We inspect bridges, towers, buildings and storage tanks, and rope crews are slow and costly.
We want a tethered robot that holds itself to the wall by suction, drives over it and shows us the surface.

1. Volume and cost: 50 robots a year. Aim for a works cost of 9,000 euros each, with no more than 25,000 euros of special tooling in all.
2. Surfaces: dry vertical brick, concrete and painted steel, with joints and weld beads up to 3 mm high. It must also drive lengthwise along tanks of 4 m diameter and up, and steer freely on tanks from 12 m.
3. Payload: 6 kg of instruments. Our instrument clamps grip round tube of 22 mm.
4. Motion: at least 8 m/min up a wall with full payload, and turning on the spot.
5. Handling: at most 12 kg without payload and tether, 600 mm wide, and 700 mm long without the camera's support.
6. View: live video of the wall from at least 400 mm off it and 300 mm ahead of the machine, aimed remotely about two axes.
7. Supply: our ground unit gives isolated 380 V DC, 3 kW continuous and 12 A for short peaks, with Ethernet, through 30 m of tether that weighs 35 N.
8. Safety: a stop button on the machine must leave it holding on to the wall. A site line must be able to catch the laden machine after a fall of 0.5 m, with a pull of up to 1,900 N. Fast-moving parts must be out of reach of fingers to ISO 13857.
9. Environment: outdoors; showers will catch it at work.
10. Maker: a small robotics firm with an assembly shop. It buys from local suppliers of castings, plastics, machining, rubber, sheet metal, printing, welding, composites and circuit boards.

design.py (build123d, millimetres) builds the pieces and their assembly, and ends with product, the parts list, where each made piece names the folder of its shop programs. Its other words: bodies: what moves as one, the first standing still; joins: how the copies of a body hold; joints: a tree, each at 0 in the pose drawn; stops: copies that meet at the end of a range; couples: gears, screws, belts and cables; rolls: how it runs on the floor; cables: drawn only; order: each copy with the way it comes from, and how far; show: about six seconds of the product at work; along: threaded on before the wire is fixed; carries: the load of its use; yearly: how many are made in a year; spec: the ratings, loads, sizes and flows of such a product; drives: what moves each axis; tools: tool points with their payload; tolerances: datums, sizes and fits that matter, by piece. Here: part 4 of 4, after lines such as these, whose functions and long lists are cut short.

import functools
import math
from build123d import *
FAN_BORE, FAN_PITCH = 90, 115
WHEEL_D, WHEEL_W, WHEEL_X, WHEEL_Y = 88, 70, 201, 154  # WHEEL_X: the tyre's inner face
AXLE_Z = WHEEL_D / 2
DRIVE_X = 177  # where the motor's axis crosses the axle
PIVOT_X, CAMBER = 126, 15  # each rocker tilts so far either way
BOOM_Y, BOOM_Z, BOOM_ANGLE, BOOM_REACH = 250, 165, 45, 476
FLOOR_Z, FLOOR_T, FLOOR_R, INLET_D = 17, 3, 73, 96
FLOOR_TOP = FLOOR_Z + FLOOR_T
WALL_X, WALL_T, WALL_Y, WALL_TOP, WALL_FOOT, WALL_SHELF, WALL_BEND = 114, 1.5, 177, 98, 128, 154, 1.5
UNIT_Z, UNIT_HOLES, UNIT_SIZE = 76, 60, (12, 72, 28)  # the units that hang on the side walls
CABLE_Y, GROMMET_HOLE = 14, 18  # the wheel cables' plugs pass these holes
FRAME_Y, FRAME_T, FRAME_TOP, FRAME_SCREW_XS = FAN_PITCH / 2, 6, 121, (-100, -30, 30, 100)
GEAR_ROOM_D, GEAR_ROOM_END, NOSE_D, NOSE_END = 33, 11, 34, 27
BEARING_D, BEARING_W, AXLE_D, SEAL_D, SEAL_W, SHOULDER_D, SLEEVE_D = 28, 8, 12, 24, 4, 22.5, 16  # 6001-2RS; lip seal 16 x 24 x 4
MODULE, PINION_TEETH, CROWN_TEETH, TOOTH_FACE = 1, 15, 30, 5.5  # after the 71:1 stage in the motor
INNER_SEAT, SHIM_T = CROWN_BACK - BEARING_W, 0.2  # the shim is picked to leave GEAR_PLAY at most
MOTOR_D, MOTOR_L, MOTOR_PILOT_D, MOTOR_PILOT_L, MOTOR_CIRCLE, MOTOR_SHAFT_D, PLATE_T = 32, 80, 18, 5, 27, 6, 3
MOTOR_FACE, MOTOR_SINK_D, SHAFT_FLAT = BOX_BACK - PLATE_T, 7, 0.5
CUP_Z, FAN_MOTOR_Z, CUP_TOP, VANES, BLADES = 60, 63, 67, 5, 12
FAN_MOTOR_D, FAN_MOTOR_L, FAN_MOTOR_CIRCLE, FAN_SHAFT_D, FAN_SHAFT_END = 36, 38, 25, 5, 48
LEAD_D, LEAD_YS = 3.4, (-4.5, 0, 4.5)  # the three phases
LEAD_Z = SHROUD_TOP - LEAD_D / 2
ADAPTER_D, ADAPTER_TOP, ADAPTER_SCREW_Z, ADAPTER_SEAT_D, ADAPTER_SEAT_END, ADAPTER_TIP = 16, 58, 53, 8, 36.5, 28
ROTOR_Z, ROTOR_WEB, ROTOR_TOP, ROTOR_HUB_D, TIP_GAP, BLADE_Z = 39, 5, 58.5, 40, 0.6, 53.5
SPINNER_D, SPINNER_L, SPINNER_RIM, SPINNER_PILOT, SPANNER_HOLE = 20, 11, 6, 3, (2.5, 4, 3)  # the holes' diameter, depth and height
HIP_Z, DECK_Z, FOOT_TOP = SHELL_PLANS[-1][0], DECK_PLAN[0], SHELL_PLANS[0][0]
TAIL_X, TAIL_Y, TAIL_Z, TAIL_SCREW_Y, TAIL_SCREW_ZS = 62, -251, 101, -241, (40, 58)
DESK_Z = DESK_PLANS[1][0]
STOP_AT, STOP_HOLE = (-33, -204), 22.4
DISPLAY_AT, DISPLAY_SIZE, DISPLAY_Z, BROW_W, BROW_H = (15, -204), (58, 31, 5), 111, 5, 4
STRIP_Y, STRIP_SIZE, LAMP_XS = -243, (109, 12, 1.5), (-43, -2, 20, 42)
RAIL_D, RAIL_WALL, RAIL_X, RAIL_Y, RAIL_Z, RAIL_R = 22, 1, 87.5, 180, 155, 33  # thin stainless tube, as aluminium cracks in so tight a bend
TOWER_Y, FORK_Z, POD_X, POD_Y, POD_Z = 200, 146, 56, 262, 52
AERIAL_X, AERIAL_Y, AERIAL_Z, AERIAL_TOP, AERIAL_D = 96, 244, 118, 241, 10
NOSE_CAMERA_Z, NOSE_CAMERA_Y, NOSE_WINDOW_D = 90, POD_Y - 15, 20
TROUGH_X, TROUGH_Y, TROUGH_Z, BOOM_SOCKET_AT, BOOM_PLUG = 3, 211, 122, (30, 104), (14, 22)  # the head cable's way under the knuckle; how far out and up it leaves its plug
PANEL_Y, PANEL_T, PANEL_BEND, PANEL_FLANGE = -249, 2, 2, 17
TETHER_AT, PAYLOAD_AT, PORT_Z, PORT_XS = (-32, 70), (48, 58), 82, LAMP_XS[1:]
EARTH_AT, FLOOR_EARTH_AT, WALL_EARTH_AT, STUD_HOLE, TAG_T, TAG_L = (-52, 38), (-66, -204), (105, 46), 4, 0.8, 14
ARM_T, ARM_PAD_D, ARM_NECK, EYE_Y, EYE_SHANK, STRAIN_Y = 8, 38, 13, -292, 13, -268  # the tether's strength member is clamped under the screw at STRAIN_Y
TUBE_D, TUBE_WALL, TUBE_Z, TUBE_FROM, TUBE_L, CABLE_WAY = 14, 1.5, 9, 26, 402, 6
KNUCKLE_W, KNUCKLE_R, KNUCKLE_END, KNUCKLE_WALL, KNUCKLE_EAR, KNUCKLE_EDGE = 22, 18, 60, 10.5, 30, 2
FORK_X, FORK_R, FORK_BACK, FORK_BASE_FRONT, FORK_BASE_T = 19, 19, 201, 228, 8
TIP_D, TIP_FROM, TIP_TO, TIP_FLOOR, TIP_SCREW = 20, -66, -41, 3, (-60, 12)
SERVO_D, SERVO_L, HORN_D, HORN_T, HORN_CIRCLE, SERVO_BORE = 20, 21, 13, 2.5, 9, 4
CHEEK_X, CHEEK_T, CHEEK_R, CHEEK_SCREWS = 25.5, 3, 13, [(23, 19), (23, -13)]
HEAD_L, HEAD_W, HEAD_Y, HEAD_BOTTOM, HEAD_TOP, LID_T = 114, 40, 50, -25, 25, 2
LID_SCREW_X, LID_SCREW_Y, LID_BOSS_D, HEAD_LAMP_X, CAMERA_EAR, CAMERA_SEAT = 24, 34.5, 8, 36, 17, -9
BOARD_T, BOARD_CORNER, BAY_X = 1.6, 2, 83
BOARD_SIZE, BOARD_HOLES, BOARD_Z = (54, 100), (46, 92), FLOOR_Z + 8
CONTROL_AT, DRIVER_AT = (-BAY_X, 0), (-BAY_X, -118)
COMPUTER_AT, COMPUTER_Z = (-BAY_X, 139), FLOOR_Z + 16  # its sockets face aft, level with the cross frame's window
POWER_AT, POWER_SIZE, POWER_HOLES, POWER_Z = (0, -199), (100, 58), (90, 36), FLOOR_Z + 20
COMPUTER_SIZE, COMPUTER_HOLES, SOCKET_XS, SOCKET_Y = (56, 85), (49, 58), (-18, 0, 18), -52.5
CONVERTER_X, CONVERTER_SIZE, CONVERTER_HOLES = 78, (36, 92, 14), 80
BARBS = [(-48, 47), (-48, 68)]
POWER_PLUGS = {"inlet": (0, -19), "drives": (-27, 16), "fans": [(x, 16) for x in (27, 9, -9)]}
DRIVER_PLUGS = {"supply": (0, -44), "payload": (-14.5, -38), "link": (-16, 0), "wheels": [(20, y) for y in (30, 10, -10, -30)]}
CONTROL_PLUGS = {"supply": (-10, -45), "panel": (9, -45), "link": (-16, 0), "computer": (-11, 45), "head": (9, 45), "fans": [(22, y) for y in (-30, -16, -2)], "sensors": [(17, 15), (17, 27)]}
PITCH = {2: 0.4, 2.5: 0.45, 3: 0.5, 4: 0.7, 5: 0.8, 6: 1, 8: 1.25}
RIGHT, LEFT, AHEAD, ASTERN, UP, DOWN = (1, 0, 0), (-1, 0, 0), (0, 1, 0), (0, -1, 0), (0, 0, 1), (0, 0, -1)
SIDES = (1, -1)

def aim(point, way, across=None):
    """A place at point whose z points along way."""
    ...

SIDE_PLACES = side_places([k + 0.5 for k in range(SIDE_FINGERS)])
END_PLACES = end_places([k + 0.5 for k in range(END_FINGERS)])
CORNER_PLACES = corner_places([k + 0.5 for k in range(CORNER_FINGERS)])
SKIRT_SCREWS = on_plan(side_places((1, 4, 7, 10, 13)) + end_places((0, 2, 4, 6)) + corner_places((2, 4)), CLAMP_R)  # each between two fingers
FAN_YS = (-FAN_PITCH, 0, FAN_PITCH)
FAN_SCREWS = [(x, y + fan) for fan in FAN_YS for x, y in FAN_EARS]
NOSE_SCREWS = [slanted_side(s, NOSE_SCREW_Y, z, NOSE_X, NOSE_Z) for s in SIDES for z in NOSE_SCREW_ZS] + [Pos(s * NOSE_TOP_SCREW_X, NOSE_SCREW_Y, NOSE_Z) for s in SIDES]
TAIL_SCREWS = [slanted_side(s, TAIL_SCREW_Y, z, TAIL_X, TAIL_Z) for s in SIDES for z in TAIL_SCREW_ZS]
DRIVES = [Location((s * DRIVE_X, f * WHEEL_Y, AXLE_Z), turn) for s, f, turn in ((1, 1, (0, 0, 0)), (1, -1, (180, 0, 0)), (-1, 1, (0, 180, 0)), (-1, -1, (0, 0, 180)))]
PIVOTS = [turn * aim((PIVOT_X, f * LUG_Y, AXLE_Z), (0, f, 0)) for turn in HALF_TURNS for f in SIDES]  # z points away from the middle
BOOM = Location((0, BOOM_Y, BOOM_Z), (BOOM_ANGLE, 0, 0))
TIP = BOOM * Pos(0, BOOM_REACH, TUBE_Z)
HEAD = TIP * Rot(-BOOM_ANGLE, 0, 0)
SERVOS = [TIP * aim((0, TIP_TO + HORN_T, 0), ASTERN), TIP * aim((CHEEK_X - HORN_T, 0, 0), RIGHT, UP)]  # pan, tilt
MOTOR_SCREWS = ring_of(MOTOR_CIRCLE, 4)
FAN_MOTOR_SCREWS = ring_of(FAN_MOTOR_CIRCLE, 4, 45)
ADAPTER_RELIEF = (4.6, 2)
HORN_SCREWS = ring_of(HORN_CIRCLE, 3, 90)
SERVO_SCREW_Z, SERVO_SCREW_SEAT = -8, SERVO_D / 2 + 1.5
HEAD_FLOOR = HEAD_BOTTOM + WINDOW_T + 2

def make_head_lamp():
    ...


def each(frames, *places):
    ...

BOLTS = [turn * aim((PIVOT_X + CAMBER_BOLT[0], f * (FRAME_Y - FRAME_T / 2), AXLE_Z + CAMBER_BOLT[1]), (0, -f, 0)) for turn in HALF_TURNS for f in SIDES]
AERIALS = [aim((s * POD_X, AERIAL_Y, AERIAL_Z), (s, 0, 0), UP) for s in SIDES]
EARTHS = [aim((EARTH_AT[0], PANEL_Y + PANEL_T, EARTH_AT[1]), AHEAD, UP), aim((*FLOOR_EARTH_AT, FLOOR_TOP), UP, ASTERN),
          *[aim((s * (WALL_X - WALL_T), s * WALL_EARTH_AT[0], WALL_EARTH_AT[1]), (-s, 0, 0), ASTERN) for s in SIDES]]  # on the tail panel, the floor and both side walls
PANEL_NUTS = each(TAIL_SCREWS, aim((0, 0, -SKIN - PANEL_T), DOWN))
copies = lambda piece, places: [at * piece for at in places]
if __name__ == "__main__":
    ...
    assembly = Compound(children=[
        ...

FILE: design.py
        *copies(make_head_lamp(), [HEAD * Pos(s * HEAD_LAMP_X, HEAD_Y, HEAD_FLOOR) for s in SIDES]),  # Head lamp
    ])


# ======== Product

def made(material, finish, **more):
    return {"material": material, "finish": finish, **more}


def bought(name, finish=None, material=None, grams=None, threads=(), **more):
    words = {"bought": name, "finish": finish, "material": material, "grams": grams, "threads": list(threads), **more}
    return {word: value for word, value in words.items() if value}


def thread(d, start, way, length, male=False, pitch=None):
    return {"male": male, "d": d, "pitch": pitch or PITCH[d], "from": list(start), "to": list(Vector(start) + Vector(way) * length)}


def panel_thread(d, pitch):
    return [thread(d, (0, 0, 0), DOWN, 9, True, pitch)]


def panel_nut(d, pitch, high, material="nickel-plated brass"):
    return bought(f"panel nut M{d}x{pitch}", "steel", material, threads=[thread(d, (0, 0, 0), UP, high, pitch=pitch)])


def wall_unit(name, grams):
    return bought(name, "dark grey paint", "aluminium", grams, [thread(3, (0, s * UNIT_HOLES / 2, 0), LEFT, 6) for s in SIDES])


BAR, SHEET, STAINLESS, WELDABLE = "aluminium 6061-T6", "aluminium 5052-H32", "stainless steel 303", "stainless steel 304"
ORANGE, BLACK, NYLON, RUBBER = "#f07a28 paint", "#1b1b1c paint", "#1e1e1f plastic", "black rubber"
ANODISED, GREY = "black anodised", "#96989b anodised"
GEARMOTOR = "brushed DC motor 32 mm, 24 V 30 W, geared 71:1 to 2 N m at 70 rpm, with encoder, suppression and spring brake 0.045 N m"
FAN_MOTOR = "brushless inrunner motor 36 mm, 48 V 950 W, 35000 rpm, sensorless"
SERVO = "sealed hollow-shaft geared servo 20 mm, 5 V 0.5 N m, with absolute encoder"
STOP = "mushroom stop switch 22 mm, latching, two break contacts, 24 V 16 A"

PIECES = {
    "Floor": made(BAR, ANODISED), "Cross frame": made(BAR, ANODISED), "Side wall": made(SHEET, ANODISED), "Rail pillar": made(BAR, "aluminium"),
    "Side finger": made("TPU", NYLON), "End finger": made("TPU", NYLON), "Corner finger": made("TPU", NYLON),  # a hard grade, 70 Shore D
    "Skirt shoe": made("HDPE", NYLON),
    "Skirt membrane": made("rubber CR", RUBBER), "Clamp ring": made(SHEET, ANODISED),
    "Inlet screen": made(BAR, ANODISED), "Motor mount": made(BAR, ANODISED), "Fan seal": made("rubber EPDM", RUBBER), "Inlet bell": made("PA12", NYLON), "Burst ring": made(BAR, "#8c1620 anodised"),
    "Fan shroud": made("PA12", NYLON), "Tail cone": made("PA12", NYLON), "Well seal": made("foam", RUBBER),
    **{f"{place} seal": made("foam", RUBBER) for place in ("Wall", "Slot", "Post", "Front foot", "Rear foot", "Nose", "Tail", "Lid")},
    "Fan adapter": made("aluminium 7075-T6", "aluminium", threads=[thread(6, (0, 0, ADAPTER_TIP), UP, ADAPTER_SEAT_END - ADAPTER_RELIEF[1] - ADAPTER_TIP, True)]),
    "Spinner": made(BAR, "aluminium", threads=[thread(6, (0, 0, SPINNER_PILOT), UP, SPINNER_L - SPINNER_PILOT)]),
    "Rocker beam": made(BAR, ANODISED), "Rocker lug": made(BAR, ANODISED), "Rocker pin": made(STAINLESS, "steel"),
    "Gear housing": made(BAR, ANODISED), "Gear cover": made(BAR, ANODISED), "Cover gasket": made("rubber NBR", RUBBER), "Axle": made(STAINLESS, "steel"), "Seal sleeve": made(STAINLESS, "steel"),
    "Pinion spacer": made(BAR, "aluminium"), "Anchor brace": made(BAR, ANODISED), "Nose window": made("acrylic", "clear"),
    "Wheel hub": made(BAR, GREY), "Tyre": made("rubber NR", RUBBER), "Hub cap": made("PA12", "#96989b paint"), "Motor plate": made(BAR, ANODISED), "Motor barrel": made("PA12", NYLON),
    "Control board": made("FR4", "green plastic"), "Driver board": made("FR4", "green plastic"), "Power board": made("FR4", "green plastic"),
    "Anchor": made(BAR, ANODISED), "Anchor arm": made(BAR, ANODISED), "Tail panel": made(SHEET, ANODISED), "Nose frame": made("PA12", NYLON), "Aerial guard": made("PA12", ORANGE),
    "Shell nose": made("PA12", ORANGE), "Shell deck": made("PA12", ORANGE), "Shell tail": made("PA12", ORANGE), "Corner clamp": made("PA12", NYLON), "Lamp strip": made("PA12", NYLON),
    "Rail half": made(WELDABLE, BLACK), "Rail post": made(WELDABLE, BLACK), "Rope lug": made(WELDABLE, BLACK),
    "Boom fork": made(BAR, ANODISED), "Boom knuckle": made(BAR, ANODISED), "Friction washer": made("rubber NBR", RUBBER), "Boom tube": made(BAR, ANODISED), "Tip clamp": made(BAR, ANODISED),
    "Gimbal housing": made("PA12", NYLON), "Head cheek": made(BAR, ANODISED), "Head case": made("PA12", NYLON), "Head lid": made("PA12", NYLON), "Head window": made("acrylic", "clear"),
}
for name, piece in PIECES.items():
    piece["folder"] = name.lower().replace(" ", "_")

CATALOGUE = {
    "CLINCH M3": ["Floor nut", "Wall nut", "Flange nut"], "CLINCH M5": ["Barb nut"], "STANDOFF M3x8": ["Standoff"], "STUD M4x10": ["Earth stud"], "STANDOFF M3x20": ["Tall standoff"], "STANDOFF M2.5x16": ["Computer standoff"],
    "ISO7380 M2.5x6": ["Computer screw"], "ISO7380 M3x6": ["Wall screw", "Unit screw", "Board screw", "Shell screw"],
    "ISO7380 M3x8": ["Frame screw", "Fan motor screw, thread lock", "Skirt screw, thread lock", "Wing screw"], "ISO7380 M3x10": ["Corner screw", "Guard screw", "Converter screw"], "ISO7380 M3x12": ["Deck screw"],
    "ISO7380 M4x10": ["Panel screw", "Nose foot screw", "Brace screw"], "ISO7380 M4x16": ["Lug screw", "Mount screw, thread lock"],
    "ISO7380 M5x10": ["Anchor screw"], "ISO7380 M5x12": ["Pillar screw", "Wheel screw, thread lock"], "ISO7380 M6x10": ["Strain screw"],
    "ISO4762 M2x5": ["Servo screw"], "ISO4762 M2x6": ["Horn screw"], "ISO4762 M3x10": ["Cover screw"], "ISO4762 M3x12": ["Tip screw"], "ISO4762 M3x20": ["Barrel screw"], "ISO4762 M3x45": ["Fan screw, thread lock"],
    "ISO4762 M4x16": ["Fork screw", "Knuckle screw"], "ISO4762 M5x16": ["Post screw"], "ISO4762 M5x25": ["Arm screw"], "ISO10642 M3x8": ["Motor screw"], "ISO4017 M6x16": ["Camber bolt"],
    "ISO4026 M3x5": ["Adapter set screw, thread lock"], "ISO4032 M4": ["Earth nut"], "ISO4035 M6": ["Eye lock nut"], "ISO7089 M6": ["Camber washer", "Strain washer"],
    "TAPPING 2.2x6.5": ["Camera screw", "Lid screw"], "TAPPING 2.9x9.5": ["Cheek screw"], "INSERT M3x4": ["Shell insert", "Guard insert"], "INSERT M4x8": ["Frame insert"],
    "RIVET 3x2.5": ["Skirt rivet"], "DIN6799 6": ["Pin clip"], "ISO2338 4x10": ["Trunnion"],
    "BEARING 6001": ["Axle bearing outer", "Axle bearing inner"], "BEARING 6801": ["Pinion bearing outer", "Pinion bearing inner"], "BEARING 684": ["Tilt bearing outer", "Tilt bearing inner"],
}
PIECES |= {name: bought(standard) for standard, names in CATALOGUE.items() for name in names}
PIECES |= {
    "Pressure barb": bought("hose barb M5 for 2.5 mm tube", "brass", "brass", 2, [thread(5, (0, 0, 0), DOWN, 4, True)]),
    **{name: bought("split grommet 5 x 18 x 1.5", RUBBER, "rubber EPDM") for name in ("Wall grommet", "Barrel grommet")},
    "Head grommet": bought("grommet 3 x 6 x 2", RUBBER, "rubber EPDM"), "Hole plug": bought("blanking plug for a 4.5 mm hole in 1.5 mm sheet", RUBBER, "rubber EPDM"),
    "Breather": bought("breather drain M10, with vent membrane", NYLON, "PA6", 3, panel_thread(10, 0.75)),
    "Converter heat sink": bought("finned heat sink 92 x 50 x 6 for the converter, with thermal paste", BLACK, "aluminium"),
    "Bearing shim": bought("shim ring DIN 988 22 x 28 x 0.2", "steel", "steel"),
    "Earth tag": bought("ring terminal M4 for 1.5 mm2, tinned", "steel", "copper"), "Earth washer": bought("toothed lock washer DIN 6798 A 4.3", "steel", "stainless steel 304"),
    "Thermal pad": bought("self-adhesive thermal gap pad 12 x 84, 3 W/mK, squeezed from 6 to 5", "grey rubber", "silicone", 16),
    "Cable bush": bought("nylon bush 4 x 5 x 3", NYLON, "PA6"), "Cable liner": bought("nylon tube 4 x 6, 44 long", NYLON, "PA6"),
    "Stop pin": bought("hardened dowel pin ISO 8734 4 x 36", "steel", "stainless steel 420"),
    "Fan motor": bought(FAN_MOTOR, BLACK, "aluminium", 140, [thread(3, (x, y, FAN_MOTOR_Z), UP, 6) for x, y in FAN_MOTOR_SCREWS]),
    "Fan motor shaft": bought(FAN_MOTOR, "steel", "steel", 50),
    "Fan rotor": bought("12-blade fine-pitch rotor for a 90 mm ducted fan, balanced", NYLON, "PA6-GF30", 26),
    "Motor heat sink": bought("clip-on finned heat sink for 36 mm motors, 55 across", BLACK, "aluminium", 22),
    "Rocker bush": bought("polymer plain bush 8 x 10 x 10", "dark grey plastic", "acetal (POM)"),
    "Lip seal": bought("radial shaft seal 16 x 24 x 4", RUBBER, "rubber NBR"),
    "Hub key": bought("parallel key DIN 6885 A 4x4x12", "steel", "steel C45"), "Gear key": bought("parallel key DIN 6885 A 4x4x8", "steel", "steel C45"),
    "Crown gear": bought("bevel gear module 1, 30 teeth, case-hardened steel, bore 12 with keyway", "steel", "case-hardening steel 16MnCr5"),
    "Bevel pinion": bought("bevel gear module 1, 15 teeth, case-hardened steel, D-bore 6, hub 12 k5", "steel", "case-hardening steel 16MnCr5"),  # the pair runs in lithium EP grease
    "Wheel washer": bought("large washer DIN 9021 5.3 x 15 x 1.2", "steel", "stainless steel 304"),
    "Gearmotor": bought(GEARMOTOR, "steel", "steel", 242, [thread(3, (x, y, 0), DOWN, 7) for x, y in MOTOR_SCREWS]), "Gearmotor shaft": bought(GEARMOTOR, "steel", "steel", 8),
    "Fan converter": bought("isolated DC-DC converter 380 V to 48 V 1500 W, potted, chassis mount, with enable input and terminal covers", BLACK, "aluminium", 130, [thread(3, (0, s * CONVERTER_HOLES / 2, 0), UP, 7) for s in SIDES]),
    "Fan controller": wall_unit("brushless speed controller 48 V 40 A, set to 17.5 A continuous and 27 A in short peaks, with 5 V output and telemetry; holds its speed if the signal is lost", 55),
    "Radio": wall_unit("data radio 2.4 GHz 5 V 2 W", 30), "Ethernet switch": wall_unit("Ethernet switch 5 V 1 W", 30),
    "Drive converter": wall_unit("isolated DC-DC converter 380 V to 24 V 14 A and 5 V 8 A", 95),
    "Video computer": bought("single-board computer 85 x 56, 5 V 8 W, with heat sink", "green plastic", "FR4", 60),
    "Safety eye": bought("swivel eye bolt M6, grade 10, 200 kg in every direction", "zinc steel", "alloy steel 42CrMo4", threads=[thread(6, (0, 0, 0), DOWN, EYE_SHANK, True)]),
    "Tether connector": bought("hybrid panel connector M16, 400 V 12 A with earth and Ethernet, with its plug", NYLON, "PA6", 45, panel_thread(16, 1)),
    "Payload connector": bought("panel connector M16, 24 V 2 A, with its angled plug", NYLON, "PA6", 40, panel_thread(16, 1)),
    "Boom connector": bought("sealed panel connector M12, 6 poles, 5 V 4 A, with its angled plug", NYLON, "PA6", 20, panel_thread(12, 1)), "Boom connector nut": panel_nut(12, 1, 3),
    "Fan switch": bought("shrouded latching push switch 10 mm, 24 V 1 A", "steel", "stainless steel 304", 9, panel_thread(10, 0.75)),
    "Data port": bought("M8 panel socket, Ethernet", "steel", "brass", 8, panel_thread(10, 0.75)),
    "Connector nut": panel_nut(16, 1, 3), "Port nut": panel_nut(10, 0.75, 2.5), "Aerial nut": panel_nut(8, 0.75, 2.5),
    "Aerial": bought("angled whip aerial 2.4 GHz, bulkhead mount", NYLON, "TPE", 18, [thread(8, (0, 0, 0), DOWN, 12, True, 0.75)]),
    "Camera": bought("USB board camera with M12 lens, 5 V 1 W", NYLON, "ABS", 18),
    "Stop switch": bought(STOP, NYLON, "PA6", 25, [thread(22, (0, 0, 0), DOWN, 12, True, 1)]), "Stop button": bought(STOP, "#ffb47c plastic", "PC", 6),
    "Stop nut": bought("ring nut M22x1", NYLON, "PA6", threads=[thread(22, (0, 0, 0), UP, 4, pitch=1)]),
    "Display": bought("sealed OLED display 2.2 inch, 5 V 0.3 W", "#141416 plastic", "PC", 14),
    "Status lamp": bought("panel LED 5 mm with bezel, 3 V 10 mA", "chrome", "PC", 1),
    "Post cap": bought("domed tube plug 14 mm", RUBBER, "rubber EPDM"),
    "Pivot knob": bought("fluted knob 30 mm with M8x50 bolt, plain shank", NYLON, "PA6", 38, [thread(8, (0, 0, 2 - 2 * FORK_X), DOWN, 14, True)]),
    "Clamp knob": bought("fluted knob 30 mm with M8 bush", NYLON, "PA6", 22, [thread(8, (0, 0, 0), UP, 16)]),
    "Servo": bought(SERVO, BLACK, "aluminium", 22, [thread(2, (s * SERVO_D / 2, 0, SERVO_SCREW_Z), (-s, 0, 0), 4.5) for s in SIDES]),
    "Servo output": bought(SERVO, "steel", "aluminium", 4, [thread(2, (x, y, HORN_T), DOWN, 4.5) for x, y in HORN_SCREWS]),
    "Head lamp": bought("LED spot module 22 mm, 5 V 1 W", "aluminium", "aluminium", 9),
}


def of(name, first=1, last=None):
    """The copies first to last of a piece."""
    return [f"{name}-{k}" for k in range(first, (last or first) + 1)]


def share(k, *pieces):
    """The copies that belong to the k-th of several like units; a piece is its name, or (name, copies in each unit)."""
    counted = [(piece, 1) if isinstance(piece, str) else piece for piece in pieces]
    return [copy for name, count in counted for copy in of(name, k * count + 1, (k + 1) * count)]


def joined(how, many, one):
    return [[copy, one, how] for copy in many]


WHEELS = ["right front", "right rear", "left front", "left rear"]
ROCKERS = ["right rocker", "left rocker"]
FAN_NAMES = ["rear fan", "middle fan", "front fan"]
SKIRT_NUTS = len(SKIRT_SCREWS)
FINGERS = of("Side finger", 1, len(SIDE_PLACES)) + of("End finger", 1, len(END_PLACES)) + of("Corner finger", 1, len(CORNER_PLACES))
MOUNT_SCREW, WHEEL_SCREW = "Mount screw, thread lock", "Wheel screw, thread lock"
SKIRT_SCREW, FAN_SCREW, FAN_MOTOR_SCREW = "Skirt screw, thread lock", "Fan screw, thread lock", "Fan motor screw, thread lock"
ADAPTER_SCREW_NAME = "Adapter set screw, thread lock"

BODIES = {"chassis": ["Floor-1"]}
for side, rocker in enumerate(ROCKERS):
    BODIES[rocker] = share(side, "Rocker beam", ("Rocker lug", 2), ("Rocker bush", 2), ("Lug screw", 4), ("Camber washer", 2), ("Camber bolt", 2))
for k, wheel in enumerate(WHEELS):
    BODIES[ROCKERS[k // 2]] += share(k, "Gear housing", "Cover gasket", "Gear cover", ("Cover screw", 4), (MOUNT_SCREW, 4), ("Axle bearing outer", 2), "Lip seal", "Gearmotor", "Motor plate",
                                     ("Motor screw", 4), "Motor barrel", ("Barrel screw", 4), "Barrel grommet", "Pinion bearing outer", "Pinion spacer", "Bearing shim")
    BODIES[f"{wheel} wheel"] = share(k, "Axle", ("Axle bearing inner", 2), "Hub key", "Gear key", "Crown gear", "Seal sleeve", "Wheel hub", "Tyre", "Wheel washer", WHEEL_SCREW, "Hub cap")
    BODIES[f"{wheel} pinion"] = share(k, "Gearmotor shaft", "Bevel pinion", "Pinion bearing inner")
for k, fan in enumerate(FAN_NAMES):
    BODIES[fan] = share(k, "Fan motor shaft", "Fan adapter", ADAPTER_SCREW_NAME, "Fan rotor", "Spinner")
BODIES["boom"] = share(0, "Boom knuckle", ("Friction washer", 2), "Stop pin", ("Knuckle screw", 2), "Cable liner", "Boom tube", "Tip clamp", "Cable bush", "Tip screw", "Servo output", ("Horn screw", 3))
BODIES["gimbal"] = share(0, "Gimbal housing", ("Servo", 2), ("Servo screw", 4), "Tilt bearing outer")
BODIES["head"] = share(1, "Servo output", ("Horn screw", 3)) + share(0, "Tilt bearing inner", "Trunnion", ("Head cheek", 2), ("Cheek screw", 4), "Head case", "Head lid", ("Lid screw", 2), "Head window",
                                                                     ("Head lamp", 2), "Camera", ("Camera screw", 2), "Lid seal", "Head grommet")

JOINS = joined("press", of("Floor nut", 1, SKIRT_NUTS + len(FAN_SCREWS)) + of("Standoff", 1, 12) + of("Tall standoff", 1, 4) + of("Computer standoff", 1, 4) + of("Barb nut", 1, 2) + ["Earth stud-2"], "Floor-1")
JOINS += joined("press", of("Flange nut", 1, 4) + ["Earth stud-1"], "Tail panel-1")
JOINS += joined("press", of("Frame insert", 1, 8) + of("Shell insert", 1, 8), "Nose frame-1")  # they are melted in
JOINS += joined("glue", of("Status lamp", 1, 4), "Lamp strip-1") + [["Thermal pad-1", "Floor-1", "glue"]]
JOINS += joined("glue", ["Display-1", "Lamp strip-1"], "Shell tail-1") + joined("glue", ["Head window-1", *of("Head lamp", 1, 2)], "Head case-1")
JOINS += joined("glue", ["Shell nose-1", "Shell tail-1"], "Shell deck-1") + joined("glue", of("Friction washer", 1, 2), "Boom knuckle-1") + [["Head grommet-1", "Head case-1", "snap"]]
JOINS += joined("glue", ["Nose seal-1", "Nose window-1"], "Nose frame-1") + joined("glue", of("Front foot seal", 1, 2) + of("Rear foot seal", 1, 2), "Floor-1")
JOINS += [["Tail seal-1", "Tail panel-1", "glue"], ["Lid seal-1", "Head lid-1", "glue"]]
JOINS += joined("weld", ["Rail half-2", "Rail post-1", "Rail post-3"], "Rail half-1") + joined("weld", ["Rail post-2", "Rail post-4", *of("Rope lug", 1, 2)], "Rail half-2")  # TIG
JOINS += [["Stop pin-1", "Boom knuckle-1", "press"], ["Boom tube-1", "Boom knuckle-1", "clamp"], ["Boom tube-1", "Tip clamp-1", "clamp"],
          ["Cable liner-1", "Boom knuckle-1", "glue"], ["Cable bush-1", "Tip clamp-1", "glue"],
          ["Tilt bearing outer-1", "Gimbal housing-1", "glue"], ["Trunnion-1", "Head cheek-2", "press"], ["Tilt bearing inner-1", "Trunnion-1", "press"]]
for side in range(2):
    wall = f"Side wall-{side + 1}"
    JOINS += joined("press", share(side, ("Wall nut", 8)) + share(side + 2, "Earth stud"), wall) + joined("snap", share(side, ("Wall grommet", 2), ("Hole plug", 2)), wall)
    JOINS += joined("glue", share(side, "Wall seal", ("Slot seal", 2)), wall) + joined("press", share(side, ("Guard insert", 2)), f"Aerial guard-{side + 1}")
for k in range(4):
    JOINS += [[*share(k, *pair), how] for *pair, how in (("Lip seal", "Gear housing", "press"), ("Hub key", "Axle", "press"), ("Gear key", "Axle", "press"), ("Tyre", "Wheel hub", "glue"), ("Hub cap", "Wheel hub", "snap"),
                                                         ("Barrel grommet", "Motor barrel", "snap"), ("Rocker bush", "Rocker lug", "press"), ("Pin clip", "Rocker pin", "snap"), ("Post cap", "Rail post", "press"),
                                                         ("Pinion bearing inner", "Bevel pinion", "press"))]
    JOINS += joined("press", share(k, ("Axle bearing inner", 2)), f"Axle-{k + 1}")  # a transition fit, between shoulders
    JOINS += [[bearing, seat, "press"] for bearing, seat in zip(share(k, ("Axle bearing outer", 2)), share(k, "Gear housing", "Gear cover"))]
for k in range(3):
    JOINS += [[*share(k, *pair), how] for *pair, how in (("Burst ring", "Inlet bell", "glue"), ("Fan shroud", "Motor mount", "glue"), ("Motor heat sink", "Fan motor", "clamp"), ("Tail cone", "Fan motor", "glue"), ("Well seal", "Fan shroud", "glue"))]


def hinge(name, on, moves, at, axis, **more):
    return {"name": name, "type": "hinge", "on": on, "moves": moves, "at": list(at), "axis": list(axis), **more}


BOOM_WAY = tuple(BOOM.y_axis.direction)
JOINTS, COUPLES, STOPS, MOTORS = [], [], [], []
for side, (rocker, s) in enumerate(zip(ROCKERS, SIDES)):
    JOINTS.append(hinge(rocker, "chassis", rocker, (s * PIVOT_X, 0, AXLE_Z), (0, -s, 0), range=[-CAMBER, CAMBER], lifted=True, holds_by=[f"Camber washer-{2 * side + 1}", f"Cross frame-{side + 1}"]))
    STOPS += [{"joint": rocker, "at": end, "between": [f"Camber bolt-{2 * side + 1}", f"Cross frame-{side + 1}"]} for end in (-CAMBER, CAMBER)]
for k, (wheel, at) in enumerate(zip(WHEELS, DRIVES)):
    JOINTS.append(hinge(f"{wheel} wheel", ROCKERS[k // 2], f"{wheel} wheel", at.position, RIGHT))
    JOINTS.append(hinge(f"{wheel} pinion", ROCKERS[k // 2], f"{wheel} pinion", at.position, at.y_axis.direction))
    COUPLES.append({"follows": f"{wheel} pinion", "drive": f"{wheel} wheel", "ratio": -SIDES[k // 2] * CROWN_TEETH / PINION_TEETH, "between": share(k, "Bevel pinion", "Crown gear")})
    MOTORS.append({"joint": f"{wheel} wheel", "by": share(k, "Gearmotor", "Gearmotor shaft"), "rated": 3.5, "peak": 6, "speed": 210, "brake": True})
for k, (fan, y) in enumerate(zip(FAN_NAMES, FAN_YS)):
    JOINTS.append(hinge(fan, "chassis", fan, (0, y, ROTOR_Z), DOWN))
    MOTORS.append({"joint": fan, "by": share(k, "Fan motor", "Fan motor shaft"), "rated": 0.22, "peak": 0.3, "speed": 210000, "brake": False})
JOINTS += [hinge("boom", "chassis", "boom", BOOM.position, RIGHT, range=[-BOOM_ANGLE, 90 - BOOM_ANGLE], holds_by=["Friction washer-1", "Boom fork-1"]),
           hinge("pan", "boom", "gimbal", TIP.position, BOOM_WAY, range=[-170, 170]),
           hinge("tilt", "gimbal", "head", TIP.position, RIGHT, range=[-15, 105])]
STOPS += [{"joint": "boom", "at": end, "between": ["Stop pin-1", "Boom fork-1"]} for end in (-BOOM_ANGLE, 90 - BOOM_ANGLE)]
MOTORS += [{"joint": joint, "by": share(k, "Servo", "Servo output"), "rated": 0.25, "peak": 0.5, "speed": 30, "brake": False} for k, joint in enumerate(("pan", "tilt"))]


# ======== Harness

def cable(d, colour, *corners, bodies=lambda point: "chassis"):
    """Straight runs between corners, each corner bent to three diameters and a little more."""
    corners = [Vector(corner) for corner in corners]
    runs = [b - a for a, b in zip(corners, corners[1:])]
    stops = [(corners[0], runs[0])]
    for corner, before, after in zip(corners[1:], runs, runs[1:]):
        lead = 3.1 * d * math.tan(math.radians(before.get_angle(after)) / 2)
        room = [run.length * (0.98 if run in (runs[0], runs[-1]) else 0.49) for run in (before, after)]
        lead = min(max(lead, d), *room)
        stops += [(corner - before.normalized() * lead, before), (corner + after.normalized() * lead, after)]
    stops.append((corners[-1], runs[-1]))
    return {"d": d, "finish": f"{colour} rubber", "through": [[bodies(point), [round(v, 2) for v in point], [round(v, 3) for v in way.normalized()]] for point, way in stops]}


def plug(board_at, at, z, rise):
    """A plug on a board, and the corner above it."""
    x, y = board_at[0] + at[0], board_at[1] + at[1]
    return [(x, y, z + BOARD_T), (x, y, rise)]


def beside(at, dx):
    return at[0] + dx, at[1]


def on_power(at, rise):
    return plug(POWER_AT, at, POWER_Z, rise)


def on_driver(at, rise):
    return plug(DRIVER_AT, at, BOARD_Z, rise)


def on_control(at, rise):
    return plug(CONTROL_AT, at, BOARD_Z, rise)


def on_computer(socket, tier, reach, rise):
    """A mouth of one of the computer's three sockets, the corner behind its plug."""
    x, y, z = COMPUTER_AT[0] + SOCKET_XS[socket], COMPUTER_AT[1] + SOCKET_Y, COMPUTER_Z + 5 + 8 * tier
    return [(x, y, z), (x, y - reach, z), (x, y - reach, rise)]


def on_tag(k, reach):
    """The barrel of an earth tag, and the corner beyond it."""
    return [(EARTHS[k] * Pos(TAG_L + more, 0, 2 * TAG_T + 0.2)).position for more in (0, reach)]


def in_head(*points):
    return [(HEAD * Pos(point)).position for point in points]


def in_gimbal(*points):
    return [(TIP * Pos(point)).position for point in points]


def along_boom(point):
    reach = (point - TIP.position).dot(Vector(BOOM_WAY))
    return "chassis" if point.Z < FORK_Z + FORK_BASE_T else "boom" if reach < TIP_TO else "gimbal" if reach < 0 else "head"


UNIT_FACE, UNIT_MIDDLE, UNIT_UNDER = WALL_X - WALL_T - UNIT_SIZE[0] + 2, WALL_X - WALL_T - 5, UNIT_Z - UNIT_SIZE[2] / 2
PORT_BACK, TERMINAL_Z, TERMINAL_Y, STOP_UNDER = PANEL_Y + 14, FLOOR_TOP + CONVERTER_SIZE[2], CONVERTER_SIZE[1] / 2 - 6, DESK_Z - 30
INLET_X, OUTLET_X, REAR_Y, LAMP_UNDER = CONVERTER_X - 10, CONVERTER_X + 10, -FAN_PITCH, TAIL_Z + STRIP_SIZE[2] - 7
MOTOR_END, PAN_BACK = WHEEL_Y + MOTOR_FACE - MOTOR_L, TIP_TO + HORN_T + SERVO_L
SOCKET_X, SOCKET_Z, SOCKET_BACK = *BOOM_SOCKET_AT, POD_Y - 14
ENABLES = [(CONVERTER_X, y, TERMINAL_Z) for y in FAN_YS]

# Rails, all
#   380 V DC, 8 A, 12 A peak: the ground unit (isolated, with its own breaker, outside the robot) > tether connector > power board, with a fuse for each of the four converters
#      Floor, tail panel and both side walls have an earth stud each, and every converter is screwed to a patch of them that is left bare
#   48 V, 3 x 31 A: a converter for each fan > its speed controller (capped at 17.5 A continuous, 27 A in short peaks) > three leads to the motor; if a fan fails, the safety line must catch the laden robot, which on a climb it can't do safely yet
#   24 V, 14 A: drive converter > stop switch > driver board (four bridges limited to 1.8 A, a fifth for the brakes) > gearmotors; a 1 A fuse feeds the brakes and a 2 A fuse the payload connector
#   5 V, 8 A: drive converter > Ethernet switch and radio, and > control board, which fuses four branches: computer and driving camera 3 A; head camera, lamps and servos 3 A; display 0.5 A; the encoders' own regulator 0.5 A
#   3.3 V, 0.1 A, for the controller and its sensors alone: made on the control board from whichever lives, the 5 V rail or any speed controller's 5 V output
# The stop switch cuts bridges and payload, so that the brakes fall in, and the fans run on to hold the wall; its second contact tells the controller, which keeps the wheels off until the operator resets it.
# The shrouded fan switch opens the enable loop of the three fan converters, without the controller. Each speed controller reports speed, current and temperature, and keeps its speed if the controller falls silent.
# Encoders reach the control board by the wheel cables and the ribbon; it reads its attitude sensor and two gauge sensors (chamber against the vented bay), drives the servo bus and switches the head lamps.
CABLES = [
    cable(5, "red", (TETHER_AT[0], PORT_BACK, TETHER_AT[1]), (TETHER_AT[0], POWER_AT[1] + POWER_PLUGS["inlet"][1], TETHER_AT[1]), *on_power(POWER_PLUGS["inlet"], TETHER_AT[1])[::-1]),
    cable(2.5, "green", (TETHER_AT[0] - 4, PORT_BACK, TETHER_AT[1] + 1), (TETHER_AT[0] - 4, -226, TETHER_AT[1] + 1), (EARTH_AT[0], -226, TETHER_AT[1] + 1), *on_tag(0, 19)[::-1]),
    cable(2.5, "green", (TETHER_AT[0] - 4, PORT_BACK, TETHER_AT[1] - 3), (TETHER_AT[0] - 4, -226, TETHER_AT[1] - 3), (FLOOR_EARTH_AT[0], -230, 44), *on_tag(1, 12)[::-1]),
    cable(2.5, "green", *on_tag(2, 8), (100, 70, 38), (100, -175, 38), (70, -207, 47), (-54, -207, 47), (FLOOR_EARTH_AT[0], -228, 40), *on_tag(1, 10)[::-1]),
    cable(2.5, "green", *on_tag(3, 60), (-88, -228, 24), *on_tag(1, 10)[::-1]),
    cable(2, "yellow", (PORT_XS[0], PORT_BACK, PORT_Z), (PORT_XS[0], -222, PORT_Z), (OUTLET_X, -195, PORT_Z), (OUTLET_X, -150, PORT_Z), (CONVERTER_X, REAR_Y - 20, 48), (CONVERTER_X, REAR_Y, 48), ENABLES[0]),
    *[cable(2, "yellow", a, (*a[:2], 57), (*b[:2], 57), b) for a, b in zip(ENABLES, ENABLES[1:])],
    cable(4, "red", *on_power(POWER_PLUGS["drives"], 68), (-80, REAR_Y - 30, 68), (-UNIT_FACE, REAR_Y - 30, 68)),
    cable(3, "red", (-UNIT_FACE, REAR_Y - 30, 76), (-68, REAR_Y - 30, 76), (STOP_AT[0] - 3, -176, 76), (STOP_AT[0] - 3, STOP_AT[1], 76), (STOP_AT[0] - 3, STOP_AT[1], STOP_UNDER)),
    cable(3, "red", (STOP_AT[0] + 3, STOP_AT[1], STOP_UNDER), (STOP_AT[0] + 3, STOP_AT[1], 70), (-BAY_X, -198, 70), *on_driver(DRIVER_PLUGS["supply"], 70)[::-1]),
    cable(3, "black", (-UNIT_MIDDLE, REAR_Y - 28, UNIT_UNDER), (-UNIT_MIDDLE, REAR_Y - 28, 48), *on_driver(beside(DRIVER_PLUGS["supply"], -5), 48)[::-1]),
    *[cable(2, "red", (-UNIT_FACE, y + 32, 64), (-96, y + 32, 64), (-96, y + FAN_PITCH - 28, 64), (-UNIT_FACE, y + FAN_PITCH - 28, 64)) for y in FAN_YS[:2]],
    cable(3, "red", *on_driver(DRIVER_PLUGS["payload"], 52), (-97, -200, 52), (PAYLOAD_AT[0], -200, 52), (PAYLOAD_AT[0], -220, 52), (PAYLOAD_AT[0], -230, PAYLOAD_AT[1]), (PAYLOAD_AT[0], PORT_BACK, PAYLOAD_AT[1])),
    cable(3, "red", (-UNIT_FACE, REAR_Y + 30, 68), (-93, REAR_Y + 30, 68), *on_control(CONTROL_PLUGS["supply"], 68)[::-1]),
    cable(1.3, "grey", *on_driver(DRIVER_PLUGS["link"], 52), *on_control(CONTROL_PLUGS["link"], 52)[::-1]),
    cable(3, "black", *on_control(CONTROL_PLUGS["computer"], 56), *plug(COMPUTER_AT, (-22, 5), COMPUTER_Z, 56)[::-1]),
    cable(3, "black", *on_control(CONTROL_PLUGS["panel"], 86), (-74, -196, 80), (STOP_AT[0], STOP_AT[1] - 4, 80), (STOP_AT[0], STOP_AT[1] - 4, STOP_UNDER)),
    cable(2, "black", *on_control(beside(CONTROL_PLUGS["panel"], 4), 90), (-70, -148, 90), (DISPLAY_AT[0], -186, 96), (*DISPLAY_AT, 96), (*DISPLAY_AT, DISPLAY_Z)),
    cable(3, "black", *on_control(beside(CONTROL_PLUGS["panel"], -3.5), 84), (-77.5, -188, 84), (LAMP_XS[0], -222, 84), (LAMP_XS[0], STRIP_Y, 84), (LAMP_XS[0], STRIP_Y, LAMP_UNDER)),
    *[cable(1.2, colour, (a + 1.5, y, LAMP_UNDER), (a + 9, y, LAMP_UNDER - 3), (b - 9, y, LAMP_UNDER - 3), (b - 1.5, y, LAMP_UNDER))
      for a, b in zip(LAMP_XS, LAMP_XS[1:]) for colour, y in (("red", STRIP_Y - 1), ("black", STRIP_Y + 1))],
    *[cable(3, "blue", (x, PORT_BACK, z), (x, -222 + 3 * k, z), (lane, -200 + 5 * k, high), (lane, -34 + 4 * k, high), (-UNIT_FACE, -34 + 4 * k, high))
      for k, (x, z, lane, high) in enumerate([(TETHER_AT[0], TETHER_AT[1] + 4, -88, 72), (PORT_XS[1], PORT_Z, -88, 80), (PORT_XS[2], PORT_Z, -84, 80)])],
    cable(3, "blue", (-UNIT_MIDDLE, UNIT_SIZE[1] / 2, 68), (-UNIT_MIDDLE, 42, 68), (-98, 52, 68), *on_computer(0, 0, 16, 66)[::-1]),
    cable(3, "black", (-UNIT_FACE, FAN_PITCH - 30, 72), (-BAY_X, FAN_PITCH - 30, 72), *on_computer(1, 1, 42, 72)[::-1]),
    *[cable(2.5, "black", (-UNIT_MIDDLE, FAN_PITCH + 36, 78 + 4 * s), (-UNIT_MIDDLE, 166, 78 + 4 * s), (-40, 166, 102 + 3 * s), (-4 * s, 190, 106 + 3 * s), (s * 20, AERIAL_Y, AERIAL_Z), (s * (POD_X - 12), AERIAL_Y, AERIAL_Z)) for s in SIDES],
    cable(3, "black", *on_computer(2, 1, 42, 70), (-65, 160, 70), (0, 190, 84), (0, 215, NOSE_CAMERA_Z), (0, NOSE_CAMERA_Y - 13, NOSE_CAMERA_Z)),
    # The boom's socket takes USB data from the computer, and 5 V, servo bus and lamp return from the control board
    cable(3, "black", *on_computer(2, 0, 47, 76), (-65, 160, 76), (SOCKET_X, 192, SOCKET_Z - 2), (SOCKET_X, SOCKET_BACK, SOCKET_Z - 2)),
    cable(3, "red", *on_control(CONTROL_PLUGS["head"], 82), (-74, 160, 82), (SOCKET_X, 190, SOCKET_Z + 2), (SOCKET_X, SOCKET_BACK, SOCKET_Z + 2)),
    # Head cable: a slack loop ahead of the nose, then back through the trough and round the knuckle. It is threaded with bare crimp contacts, which click into their keyed housings in gimbal and head
    cable(3, "black", *[(SOCKET_X, POD_Y + BOOM_PLUG[0], z) for z in (SOCKET_Z + BOOM_PLUG[1], FORK_Z - 2)], (0, POD_Y + 20, FORK_Z - 2), (0, POD_Y + 20, TROUGH_Z + 2), (0, TROUGH_Y + 5, TROUGH_Z + 2),
          *[(BOOM * Pos(0, y, TUBE_Z)).position for y in (-39, -KNUCKLE_R + 3)], *in_gimbal((0, TIP_TO - 6, 0), (0, PAN_BACK, 0)), bodies=along_boom),
    cable(3, "black", *in_gimbal((0, PAN_BACK, 0), (-1, 0, 0)), *in_head((-1, 20, 0), (-1, HEAD_Y - 10, 0)), bodies=along_boom),
    cable(2, "black", *in_gimbal((-4, PAN_BACK, 3), (-5, -5, 3.5), (CHEEK_X - HORN_T - SERVO_L, -3, 4.5)), bodies=along_boom),
    *[cable(1.2, colour, *in_head((s * 8, y, CAMERA_SEAT + 13), (s * 8, y, 14), (s * HEAD_LAMP_X, y, 14), (s * HEAD_LAMP_X, y, HEAD_FLOOR + 20)), bodies=along_boom)
      for s in SIDES for colour, y in (("red", HEAD_Y - 2), ("black", HEAD_Y + 2))],
]
for k, y in enumerate(FAN_YS):
    lane, gap = 68 + 4.5 * k, (-FRAME_Y - 6.5, FRAME_Y - 6.5, FRAME_Y + 6.5)[k]
    high, end = (82, 82, 68)[k], y + math.copysign(UNIT_SIZE[1] / 2, gap - y)
    CABLES += [
        cable(4, "red", *on_power(POWER_PLUGS["fans"][k], lane), *[(INLET_X, REAR_Y - TERMINAL_Y, lane)] * (k > 0), (INLET_X, y - TERMINAL_Y, lane), (INLET_X, y - TERMINAL_Y, TERMINAL_Z)),
        *[cable(LEAD_D, colour, (x, y + TERMINAL_Y, TERMINAL_Z), (x, y + TERMINAL_Y, 47), (UNIT_MIDDLE, y + to, 50), (UNIT_MIDDLE, y + to, UNIT_UNDER)) for colour, x, to in (("red", OUTLET_X, 30), ("black", INLET_X, 22))],
        *[cable(LEAD_D, "black", (UNIT_FACE, y + dy - 29, LEAD_Z), (88 + dy / 2, y + dy - 29, LEAD_Z), (62 + dy / 2, y + dy, LEAD_Z), (math.sqrt(FAN_MOTOR_D**2 / 4 - dy**2), y + dy, LEAD_Z)) for dy in LEAD_YS],
        cable(2.5, "white", *on_control(CONTROL_PLUGS["fans"][k], high), (-61, gap, high), (UNIT_MIDDLE, gap, high), (UNIT_MIDDLE, end, high)),
    ]
for k, at in enumerate(DRIVES):  # motor, brake and encoder in one cable, which crosses the rocker's pivot line
    s, f = SIDES[k // 2], SIDES[k % 2]
    lane, top = (-62, -70, -83, -88.5)[k], on_driver(DRIVER_PLUGS["wheels"][k], 56)[::-1]
    z = AXLE_Z + 6 * (k == 0)
    inside = [(57 + 5 * k, f * CABLE_Y, AXLE_Z), (57 + 5 * k, 5.8 - FRAME_Y, z), (lane, 5.8 - FRAME_Y, z)] if s > 0 else [(lane, f * CABLE_Y, AXLE_Z)]
    CABLES.append(cable(5, "black", (s * DRIVE_X, f * MOTOR_END, AXLE_Z), (s * DRIVE_X, f * CABLE_Y, AXLE_Z), (s * PIVOT_X, f * CABLE_Y, AXLE_Z), *inside, *[(lane, top[0][1] + 24, 56)] * (k > 0), *top,
                        bodies=lambda point, rocker=ROCKERS[k // 2]: rocker if abs(point.X) > PIVOT_X else "chassis"))
CABLES += [cable(4, "clear", (*barb, FLOOR_TOP + 11), (*barb, 54 + 8 * k), *on_control(port, 54 + 8 * k)[::-1]) for k, (barb, port) in enumerate(zip(BARBS, CONTROL_PLUGS["sensors"]))]  # pressure tubes


# ======== Order of assembly

def put(copies, way=UP, travel=30, **more):
    return {"put": [copies] if isinstance(copies, str) else copies, "from": [round(v, 4) for v in way], "travel": travel, **more}


def group(name, first, *steps):
    return {"group": name, "steps": [{"put": [first] if isinstance(first, str) else first}, *steps]}


def singly(copies, places, travel=15):
    """Each copy along its own axis."""
    return [put(copy, at.z_axis.direction, travel) for copy, at in zip(copies, places)]


def fan_steps(k):
    """Each fan is trimmed to G6.3 on its own bearings, with adapter, rotor and spinner on and marked, before it goes in."""
    mine = lambda *pieces: share(k, *pieces)
    return [group(FAN_NAMES[k], mine("Motor mount"), put(mine("Fan motor", "Fan motor shaft"), UP, 50), put(mine((FAN_MOTOR_SCREW, 4)), DOWN), put(mine("Fan adapter"), DOWN), put(mine(ADAPTER_SCREW_NAME), RIGHT, 10),
                  put(mine("Fan rotor"), DOWN), put(mine("Spinner"), DOWN), put(mine("Fan shroud"), UP, 50), put(mine("Motor heat sink"), UP, 40), put(mine("Tail cone")), put(mine("Well seal"))),
            put(mine("Inlet screen"), UP, 110), put(mine("Fan seal"), UP, 110), put(mine("Inlet bell"), UP, 110), put(mine("Burst ring"), UP, 80), put(f"@{FAN_NAMES[k]}", UP, 110), put(mine((FAN_SCREW, 4)), UP, 80)]


def earth_steps(k):
    return singly(share(k, "Earth tag", "Earth washer", "Earth nut"), [EARTHS[k]] * 3)


def wall_steps(side):
    out, back = (SIDES[side], 0, 0), (-SIDES[side], 0, 0)
    units = [of("Fan controller", 1, 3), ["Radio-1", "Ethernet switch-1", "Drive converter-1"]][side]
    nuts = share(side, ("Wall nut", 8))
    return [group(f"wall {side + 1}", f"Side wall-{side + 1}", put(nuts[:5], UP, 10), put(nuts[5:], DOWN, 10), put(share(side + 2, "Earth stud"), out), *earth_steps(side + 2),
                  put(share(side, ("Wall grommet", 2), ("Hole plug", 2)), out, 10), put(units + share(side, ("Slot seal", 2)), back), put(share(side, ("Unit screw", 6)), out), put(share(side, "Wall seal"), out, 50)),
            put(f"@wall {side + 1}", UP, 110), put(share(side, ("Wall screw", 5)), DOWN)]

def drive_steps(k):
    mine = lambda *pieces: share(k, *pieces)
    out, ahead = DRIVES[k].x_axis.direction, DRIVES[k].y_axis.direction
    outer, inner = ([f"Axle bearing {ring}-{2 * k + n}" for ring in ("outer", "inner")] for n in (1, 2))
    name = WHEELS[k]
    return [group(f"{name} motor", mine("Gearmotor", "Gearmotor shaft"), put(mine("Motor plate"), ahead), put(mine(("Motor screw", 4)), ahead)),
            group(f"{name} pinion", mine("Bevel pinion"), put(mine("Pinion bearing outer", "Pinion bearing inner"), -ahead)),
            group(f"{name} cover", mine("Gear cover"), put(mine("Bearing shim"), out)),
            group(f"{name} axle", mine("Axle"), put(mine("Gear key"), ahead, 10), put(mine("Crown gear"), -out), put(inner, -out)),
            group(f"{name} barrel", mine("Motor barrel"), put(mine("Barrel grommet"), -ahead, 10)),
            group(f"{name} hub", mine("Wheel hub"), put(mine("Tyre"), -out, 80)),
            group(f"{name} drive", mine("Gear housing"), put(outer, -out, 50), put(f"@{name} pinion", -ahead), put(mine("Pinion spacer"), -ahead), put(f"@{name} motor", -ahead),
                  put(f"@{name} barrel", -ahead, 90), put(mine(("Barrel screw", 4)), -ahead, 100), put(f"@{name} axle", -out, 80),
                  put(mine("Cover gasket"), -out), put(f"@{name} cover", -out), put(mine(("Cover screw", 4)), -out), put(mine("Seal sleeve"), out, 40), put(mine("Lip seal"), out, 40), put(mine("Hub key"), ahead, 10),
                  put(f"@{name} hub", out, 40), put(mine("Wheel washer"), out, 50), put(mine(WHEEL_SCREW), out, 60), put(mine("Hub cap"), out, 20))]


def rocker_steps(side):
    out, back, mine = (SIDES[side], 0, 0), (-SIDES[side], 0, 0), lambda *pieces: share(side, *pieces)
    pivots, bolts = PIVOTS[2 * side:2 * side + 2], BOLTS[2 * side:2 * side + 2]
    return [*drive_steps(2 * side), *drive_steps(2 * side + 1),
            group(ROCKERS[side], mine("Rocker beam"), put(mine(("Rocker lug", 2)), back), *singly(mine(("Rocker bush", 2)), pivots), put(mine(("Lug screw", 4)), out),
                  *[put(f"@{wheel} drive", out) for wheel in WHEELS[2 * side:2 * side + 2]], put(mine((MOUNT_SCREW, 8)), back)),
            put(f"@{ROCKERS[side]}", out, 60), *singly(mine(("Rocker pin", 2)), pivots, 22), put(mine(("Pin clip", 2)), UP, 12), *singly(mine(("Camber washer", 2)), bolts), *singly(mine(("Camber bolt", 2)), bolts, 20)]


BOOM_BACK = tuple(-v for v in BOOM_WAY)
SERVO_SCREW_PLACES = each(SERVOS, *[aim((0, 0, 0), (s, 0, 0)) for s in SIDES])
ORDER = [  # side walls and nose frame are bedded on the floor in sealant, the converters in thermal paste
    {"put": ["Floor-1"]},
    put(of("Floor nut", 1, SKIRT_NUTS) + of("Barb nut", 1, 2)),
    put(of("Floor nut", SKIRT_NUTS + 1, SKIRT_NUTS + len(FAN_SCREWS)) + of("Standoff", 1, 12) + of("Tall standoff", 1, 4) + of("Computer standoff", 1, 4) + ["Earth stud-2"], DOWN),
    put(of("Pressure barb", 1, 2) + ["Thermal pad-1"]), *earth_steps(1),
    put(of("Cross frame", 1, 2) + of("Rail pillar", 1, 4) + of("Fan converter", 1, 3) + ["Anchor-1"]),
    put(of("Converter heat sink", 1, 3), DOWN), put(of("Frame screw", 1, 8) + of("Pillar screw", 1, 4) + of("Converter screw", 1, 6) + of("Anchor screw", 1, 3), DOWN),
    *[step for k in range(3) for step in fan_steps(k)],
    put(["Control board-1", "Driver board-1", "Power board-1", "Video computer-1"], UP, 110), put(of("Board screw", 1, 12) + of("Computer screw", 1, 4), UP, 110),
    *wall_steps(0), *wall_steps(1),
    group("panel", "Tail panel-1", *singly(of("Flange nut", 1, 4), PANEL_NUTS, 10), put("Earth stud-1", ASTERN), *earth_steps(0), put("Tail seal-1", ASTERN), put("Breather-1", ASTERN), put("Port nut-4", AHEAD)),
    put("@panel", ASTERN), put(of("Panel screw", 1, 2), ASTERN),
    put(["Tether connector-1", "Payload connector-1"], ASTERN, 60), put(of("Connector nut", 1, 2), AHEAD, 14),
    put("Anchor arm-1", ASTERN), put("Anchor brace-1", UP, 70), put(of("Arm screw", 1, 2), UP, 60), put(of("Brace screw", 1, 2), RIGHT), put(of("Brace screw", 3, 4), LEFT),
    put(["Fan switch-1", *of("Data port", 1, 2)], ASTERN, 25), put(of("Port nut", 1, 3), AHEAD, 14), put(["Safety eye-1", "Strain washer-1"]), put("Strain screw-1"), put("Eye lock nut-1", DOWN, 10),
    group("nose", "Nose frame-1", put(of("Frame insert", 1, 4), DOWN), put(of("Frame insert", 5, 8)), *singly(of("Shell insert", 1, 8), NOSE_SCREWS), put("Camera-2", ASTERN, 70), put(of("Camera screw", 3, 4), ASTERN, 60),
          *singly(of("Aerial", 1, 2), AERIALS), put("Aerial nut-1", LEFT, 12), put("Aerial nut-2", RIGHT, 12),
          put(["Boom connector-1", "Nose window-1"], AHEAD), put("Boom connector nut-1", ASTERN, 14), put("Nose seal-1", ASTERN)),
    put("@nose", UP, 110), put(of("Nose foot screw", 1, 4), DOWN),
    put("Skirt membrane-1", DOWN),
    *[step for k, finger in enumerate(FINGERS) for step in (group(f"finger {k + 1}", finger, put(share(k, "Skirt shoe"), DOWN, 10), put(share(k, "Skirt rivet"), UP, 10)), put(f"@finger {k + 1}", DOWN, 10))],
    put("Clamp ring-1", DOWN), put(of(SKIRT_SCREW, 1, SKIRT_NUTS), DOWN),
    *rocker_steps(0), *rocker_steps(1),
    group("shell", "Shell deck-1", put(["Shell tail-1", "Shell nose-1"], DOWN, 80), put(["Stop switch-1", "Stop button-1"], UP, 40), put("Stop nut-1", DOWN), put(["Display-1", "Lamp strip-1"]), put(of("Status lamp", 1, 4))),
    put(of("Front foot seal", 1, 2) + of("Rear foot seal", 1, 2), UP, 15), put("@shell", UP, 230), put(of("Corner clamp", 1, 4), UP, 20), put(of("Post seal", 1, 4), UP, 50),
    put(of("Corner screw", 1, 4) + of("Wing screw", 1, 6) + of("Deck screw", 1, 4)), *singly(of("Shell screw", 1, 12), NOSE_SCREWS + TAIL_SCREWS),
    group("rail", "Rail half-1", put("Rail half-2", ASTERN), put(of("Rail post", 1, 4), DOWN, 70), put(of("Rope lug", 1, 2))),
    put("@rail", UP, 80), put(of("Post screw", 1, 4), UP, 110), put(of("Post cap", 1, 4)),
    group("knuckle", "Boom knuckle-1", put("Friction washer-1", RIGHT), put("Friction washer-2", LEFT)),
    group("boom root", "Boom fork-1", put("@knuckle", UP, 50), put("Pivot knob-1", LEFT, 55), put("Stop pin-1", RIGHT, 45), put("Clamp knob-1", RIGHT, 15)),
    put("@boom root"), put(of("Fork screw", 1, 4), UP, 40),
    *[step for k, way in enumerate((RIGHT, LEFT)) for step in (group(f"guard {k + 1}", share(k, "Aerial guard"), put(share(k, ("Guard insert", 2)), ASTERN)), put(f"@guard {k + 1}", way, 60))], put(of("Guard screw", 1, 4), AHEAD),
    put("Cable liner-1", BOOM_WAY, 80), put("Boom tube-1", BOOM_WAY, 40), put(of("Knuckle screw", 1, 2), LEFT),
    group("lid", "Head lid-1", put("Lid seal-1", DOWN)),
    group("camera head", "Head case-1", put("Head window-1", DOWN), put("Head grommet-1", ASTERN), put(["Camera-1", *of("Head lamp", 1, 2)], UP, 55), put(of("Camera screw", 1, 2), UP, 50), put("@lid"), put(of("Lid screw", 1, 2))),
    # The cheek lies flat on the anvil, which backs the trunnion too; a sleeve presses the bearing on by its inner ring, down to a 1 mm gauge. The outer ring then slides into the housing
    group("idler cheek", "Head cheek-2", put("Trunnion-1", RIGHT), put(["Tilt bearing outer-1", "Tilt bearing inner-1"], RIGHT)),
    group("gimbal", "Tip clamp-1", put("Cable bush-1", BOOM_WAY, 10), put(["Servo-1", "Servo output-1"], BOOM_WAY), put(of("Horn screw", 1, 3), BOOM_BACK), put("Gimbal housing-1", BOOM_WAY), put(["Servo-2", "Servo output-2"], RIGHT),
          *singly(of("Servo screw", 1, 4), SERVO_SCREW_PLACES), put("Head cheek-1", RIGHT), put(of("Horn screw", 4, 6), RIGHT), put("@camera head", AHEAD),
          put(of("Cheek screw", 1, 2), RIGHT), put("@idler cheek", LEFT), put(of("Cheek screw", 3, 4), LEFT)),
    put("@gimbal", BOOM_WAY), put("Tip screw-1", LEFT),
]


def at_work(turns, **moves):
    return {**{fan: 360 * turns for fan in FAN_NAMES}, **moves}


product = {
    "name": "Vacuum-adhesion wall-climbing inspection robot",
    "yearly": 50,
    "pieces": PIECES,
    "bodies": BODIES,
    "joins": JOINS,
    "joints": JOINTS,
    "stops": STOPS,
    "couples": COUPLES,
    "drives": MOTORS,
    "rolls": {"along": list(AHEAD), "wheels": [[f"{wheel} wheel", f"Tyre-{k + 1}"] for k, wheel in enumerate(WHEELS)]},
    "tools": [{"on": "Rail half-1", "at": [RAIL_X, 0, RAIL_Z], "payload_kg": 6}, {"on": "Head window-1", "at": list(in_head((0, HEAD_Y, HEAD_BOTTOM))[0]), "payload_kg": 0}],
    "carries": [{"on": of("Rail half", 1, 2), "newtons": 60, "way": list(way)} for way in (DOWN, ASTERN)],  # on a roof, and climbing
    # The axle's bearing seats: a light load on a small bearing takes a transition fit
    "tolerances": {"Axle": {"features": [{"at": [-AXLE_D / 2, 0, z + BEARING_W / 2], "size": "js6"} for z in (INNER_SEAT, GEAR_ROOM_END)]}},
    "cables": CABLES,
    "order": ORDER,
    "show": [
        {"move": at_work(2), "seconds": 0.8},
        {"move": at_work(6, roll=350, tilt=60), "seconds": 1.6},
        {"move": at_work(9, pan=100, boom=-25), "seconds": 1.2},
        {"move": at_work(13, pan=-100, tilt=90, boom=25), "seconds": 1.6},
        {"move": at_work(17, roll=0, pan=0, tilt=0, boom=0), "seconds": 1.6},
    ],
    "spec": {"grams": 10000, "size": [2 * (WHEEL_X + WHEEL_W), None, None], "volts": 380, "watts": 3000, "use": "outdoor",
             # At 2.6 kPa the suction presses the tyres on with 430 N; a fall of 0.5 m pulls the safety eye with up to 1,900 N, so far worked out straight astern only
             "loads": [*[{"on": frame, "newtons": 215, "way": list(DOWN)} for frame in of("Cross frame", 1, 2)], {"on": "Safety eye-1", "newtons": 1900, "way": list(ASTERN)}],
             "flows": [{"of": "air", "bar": 0.04, "in": [FAN_BORE / 3, y, FLOOR_Z + 1], "out": [FAN_BORE / 3, y, DECK_Z - 5], "bore": 4} for y in FAN_YS]},
}
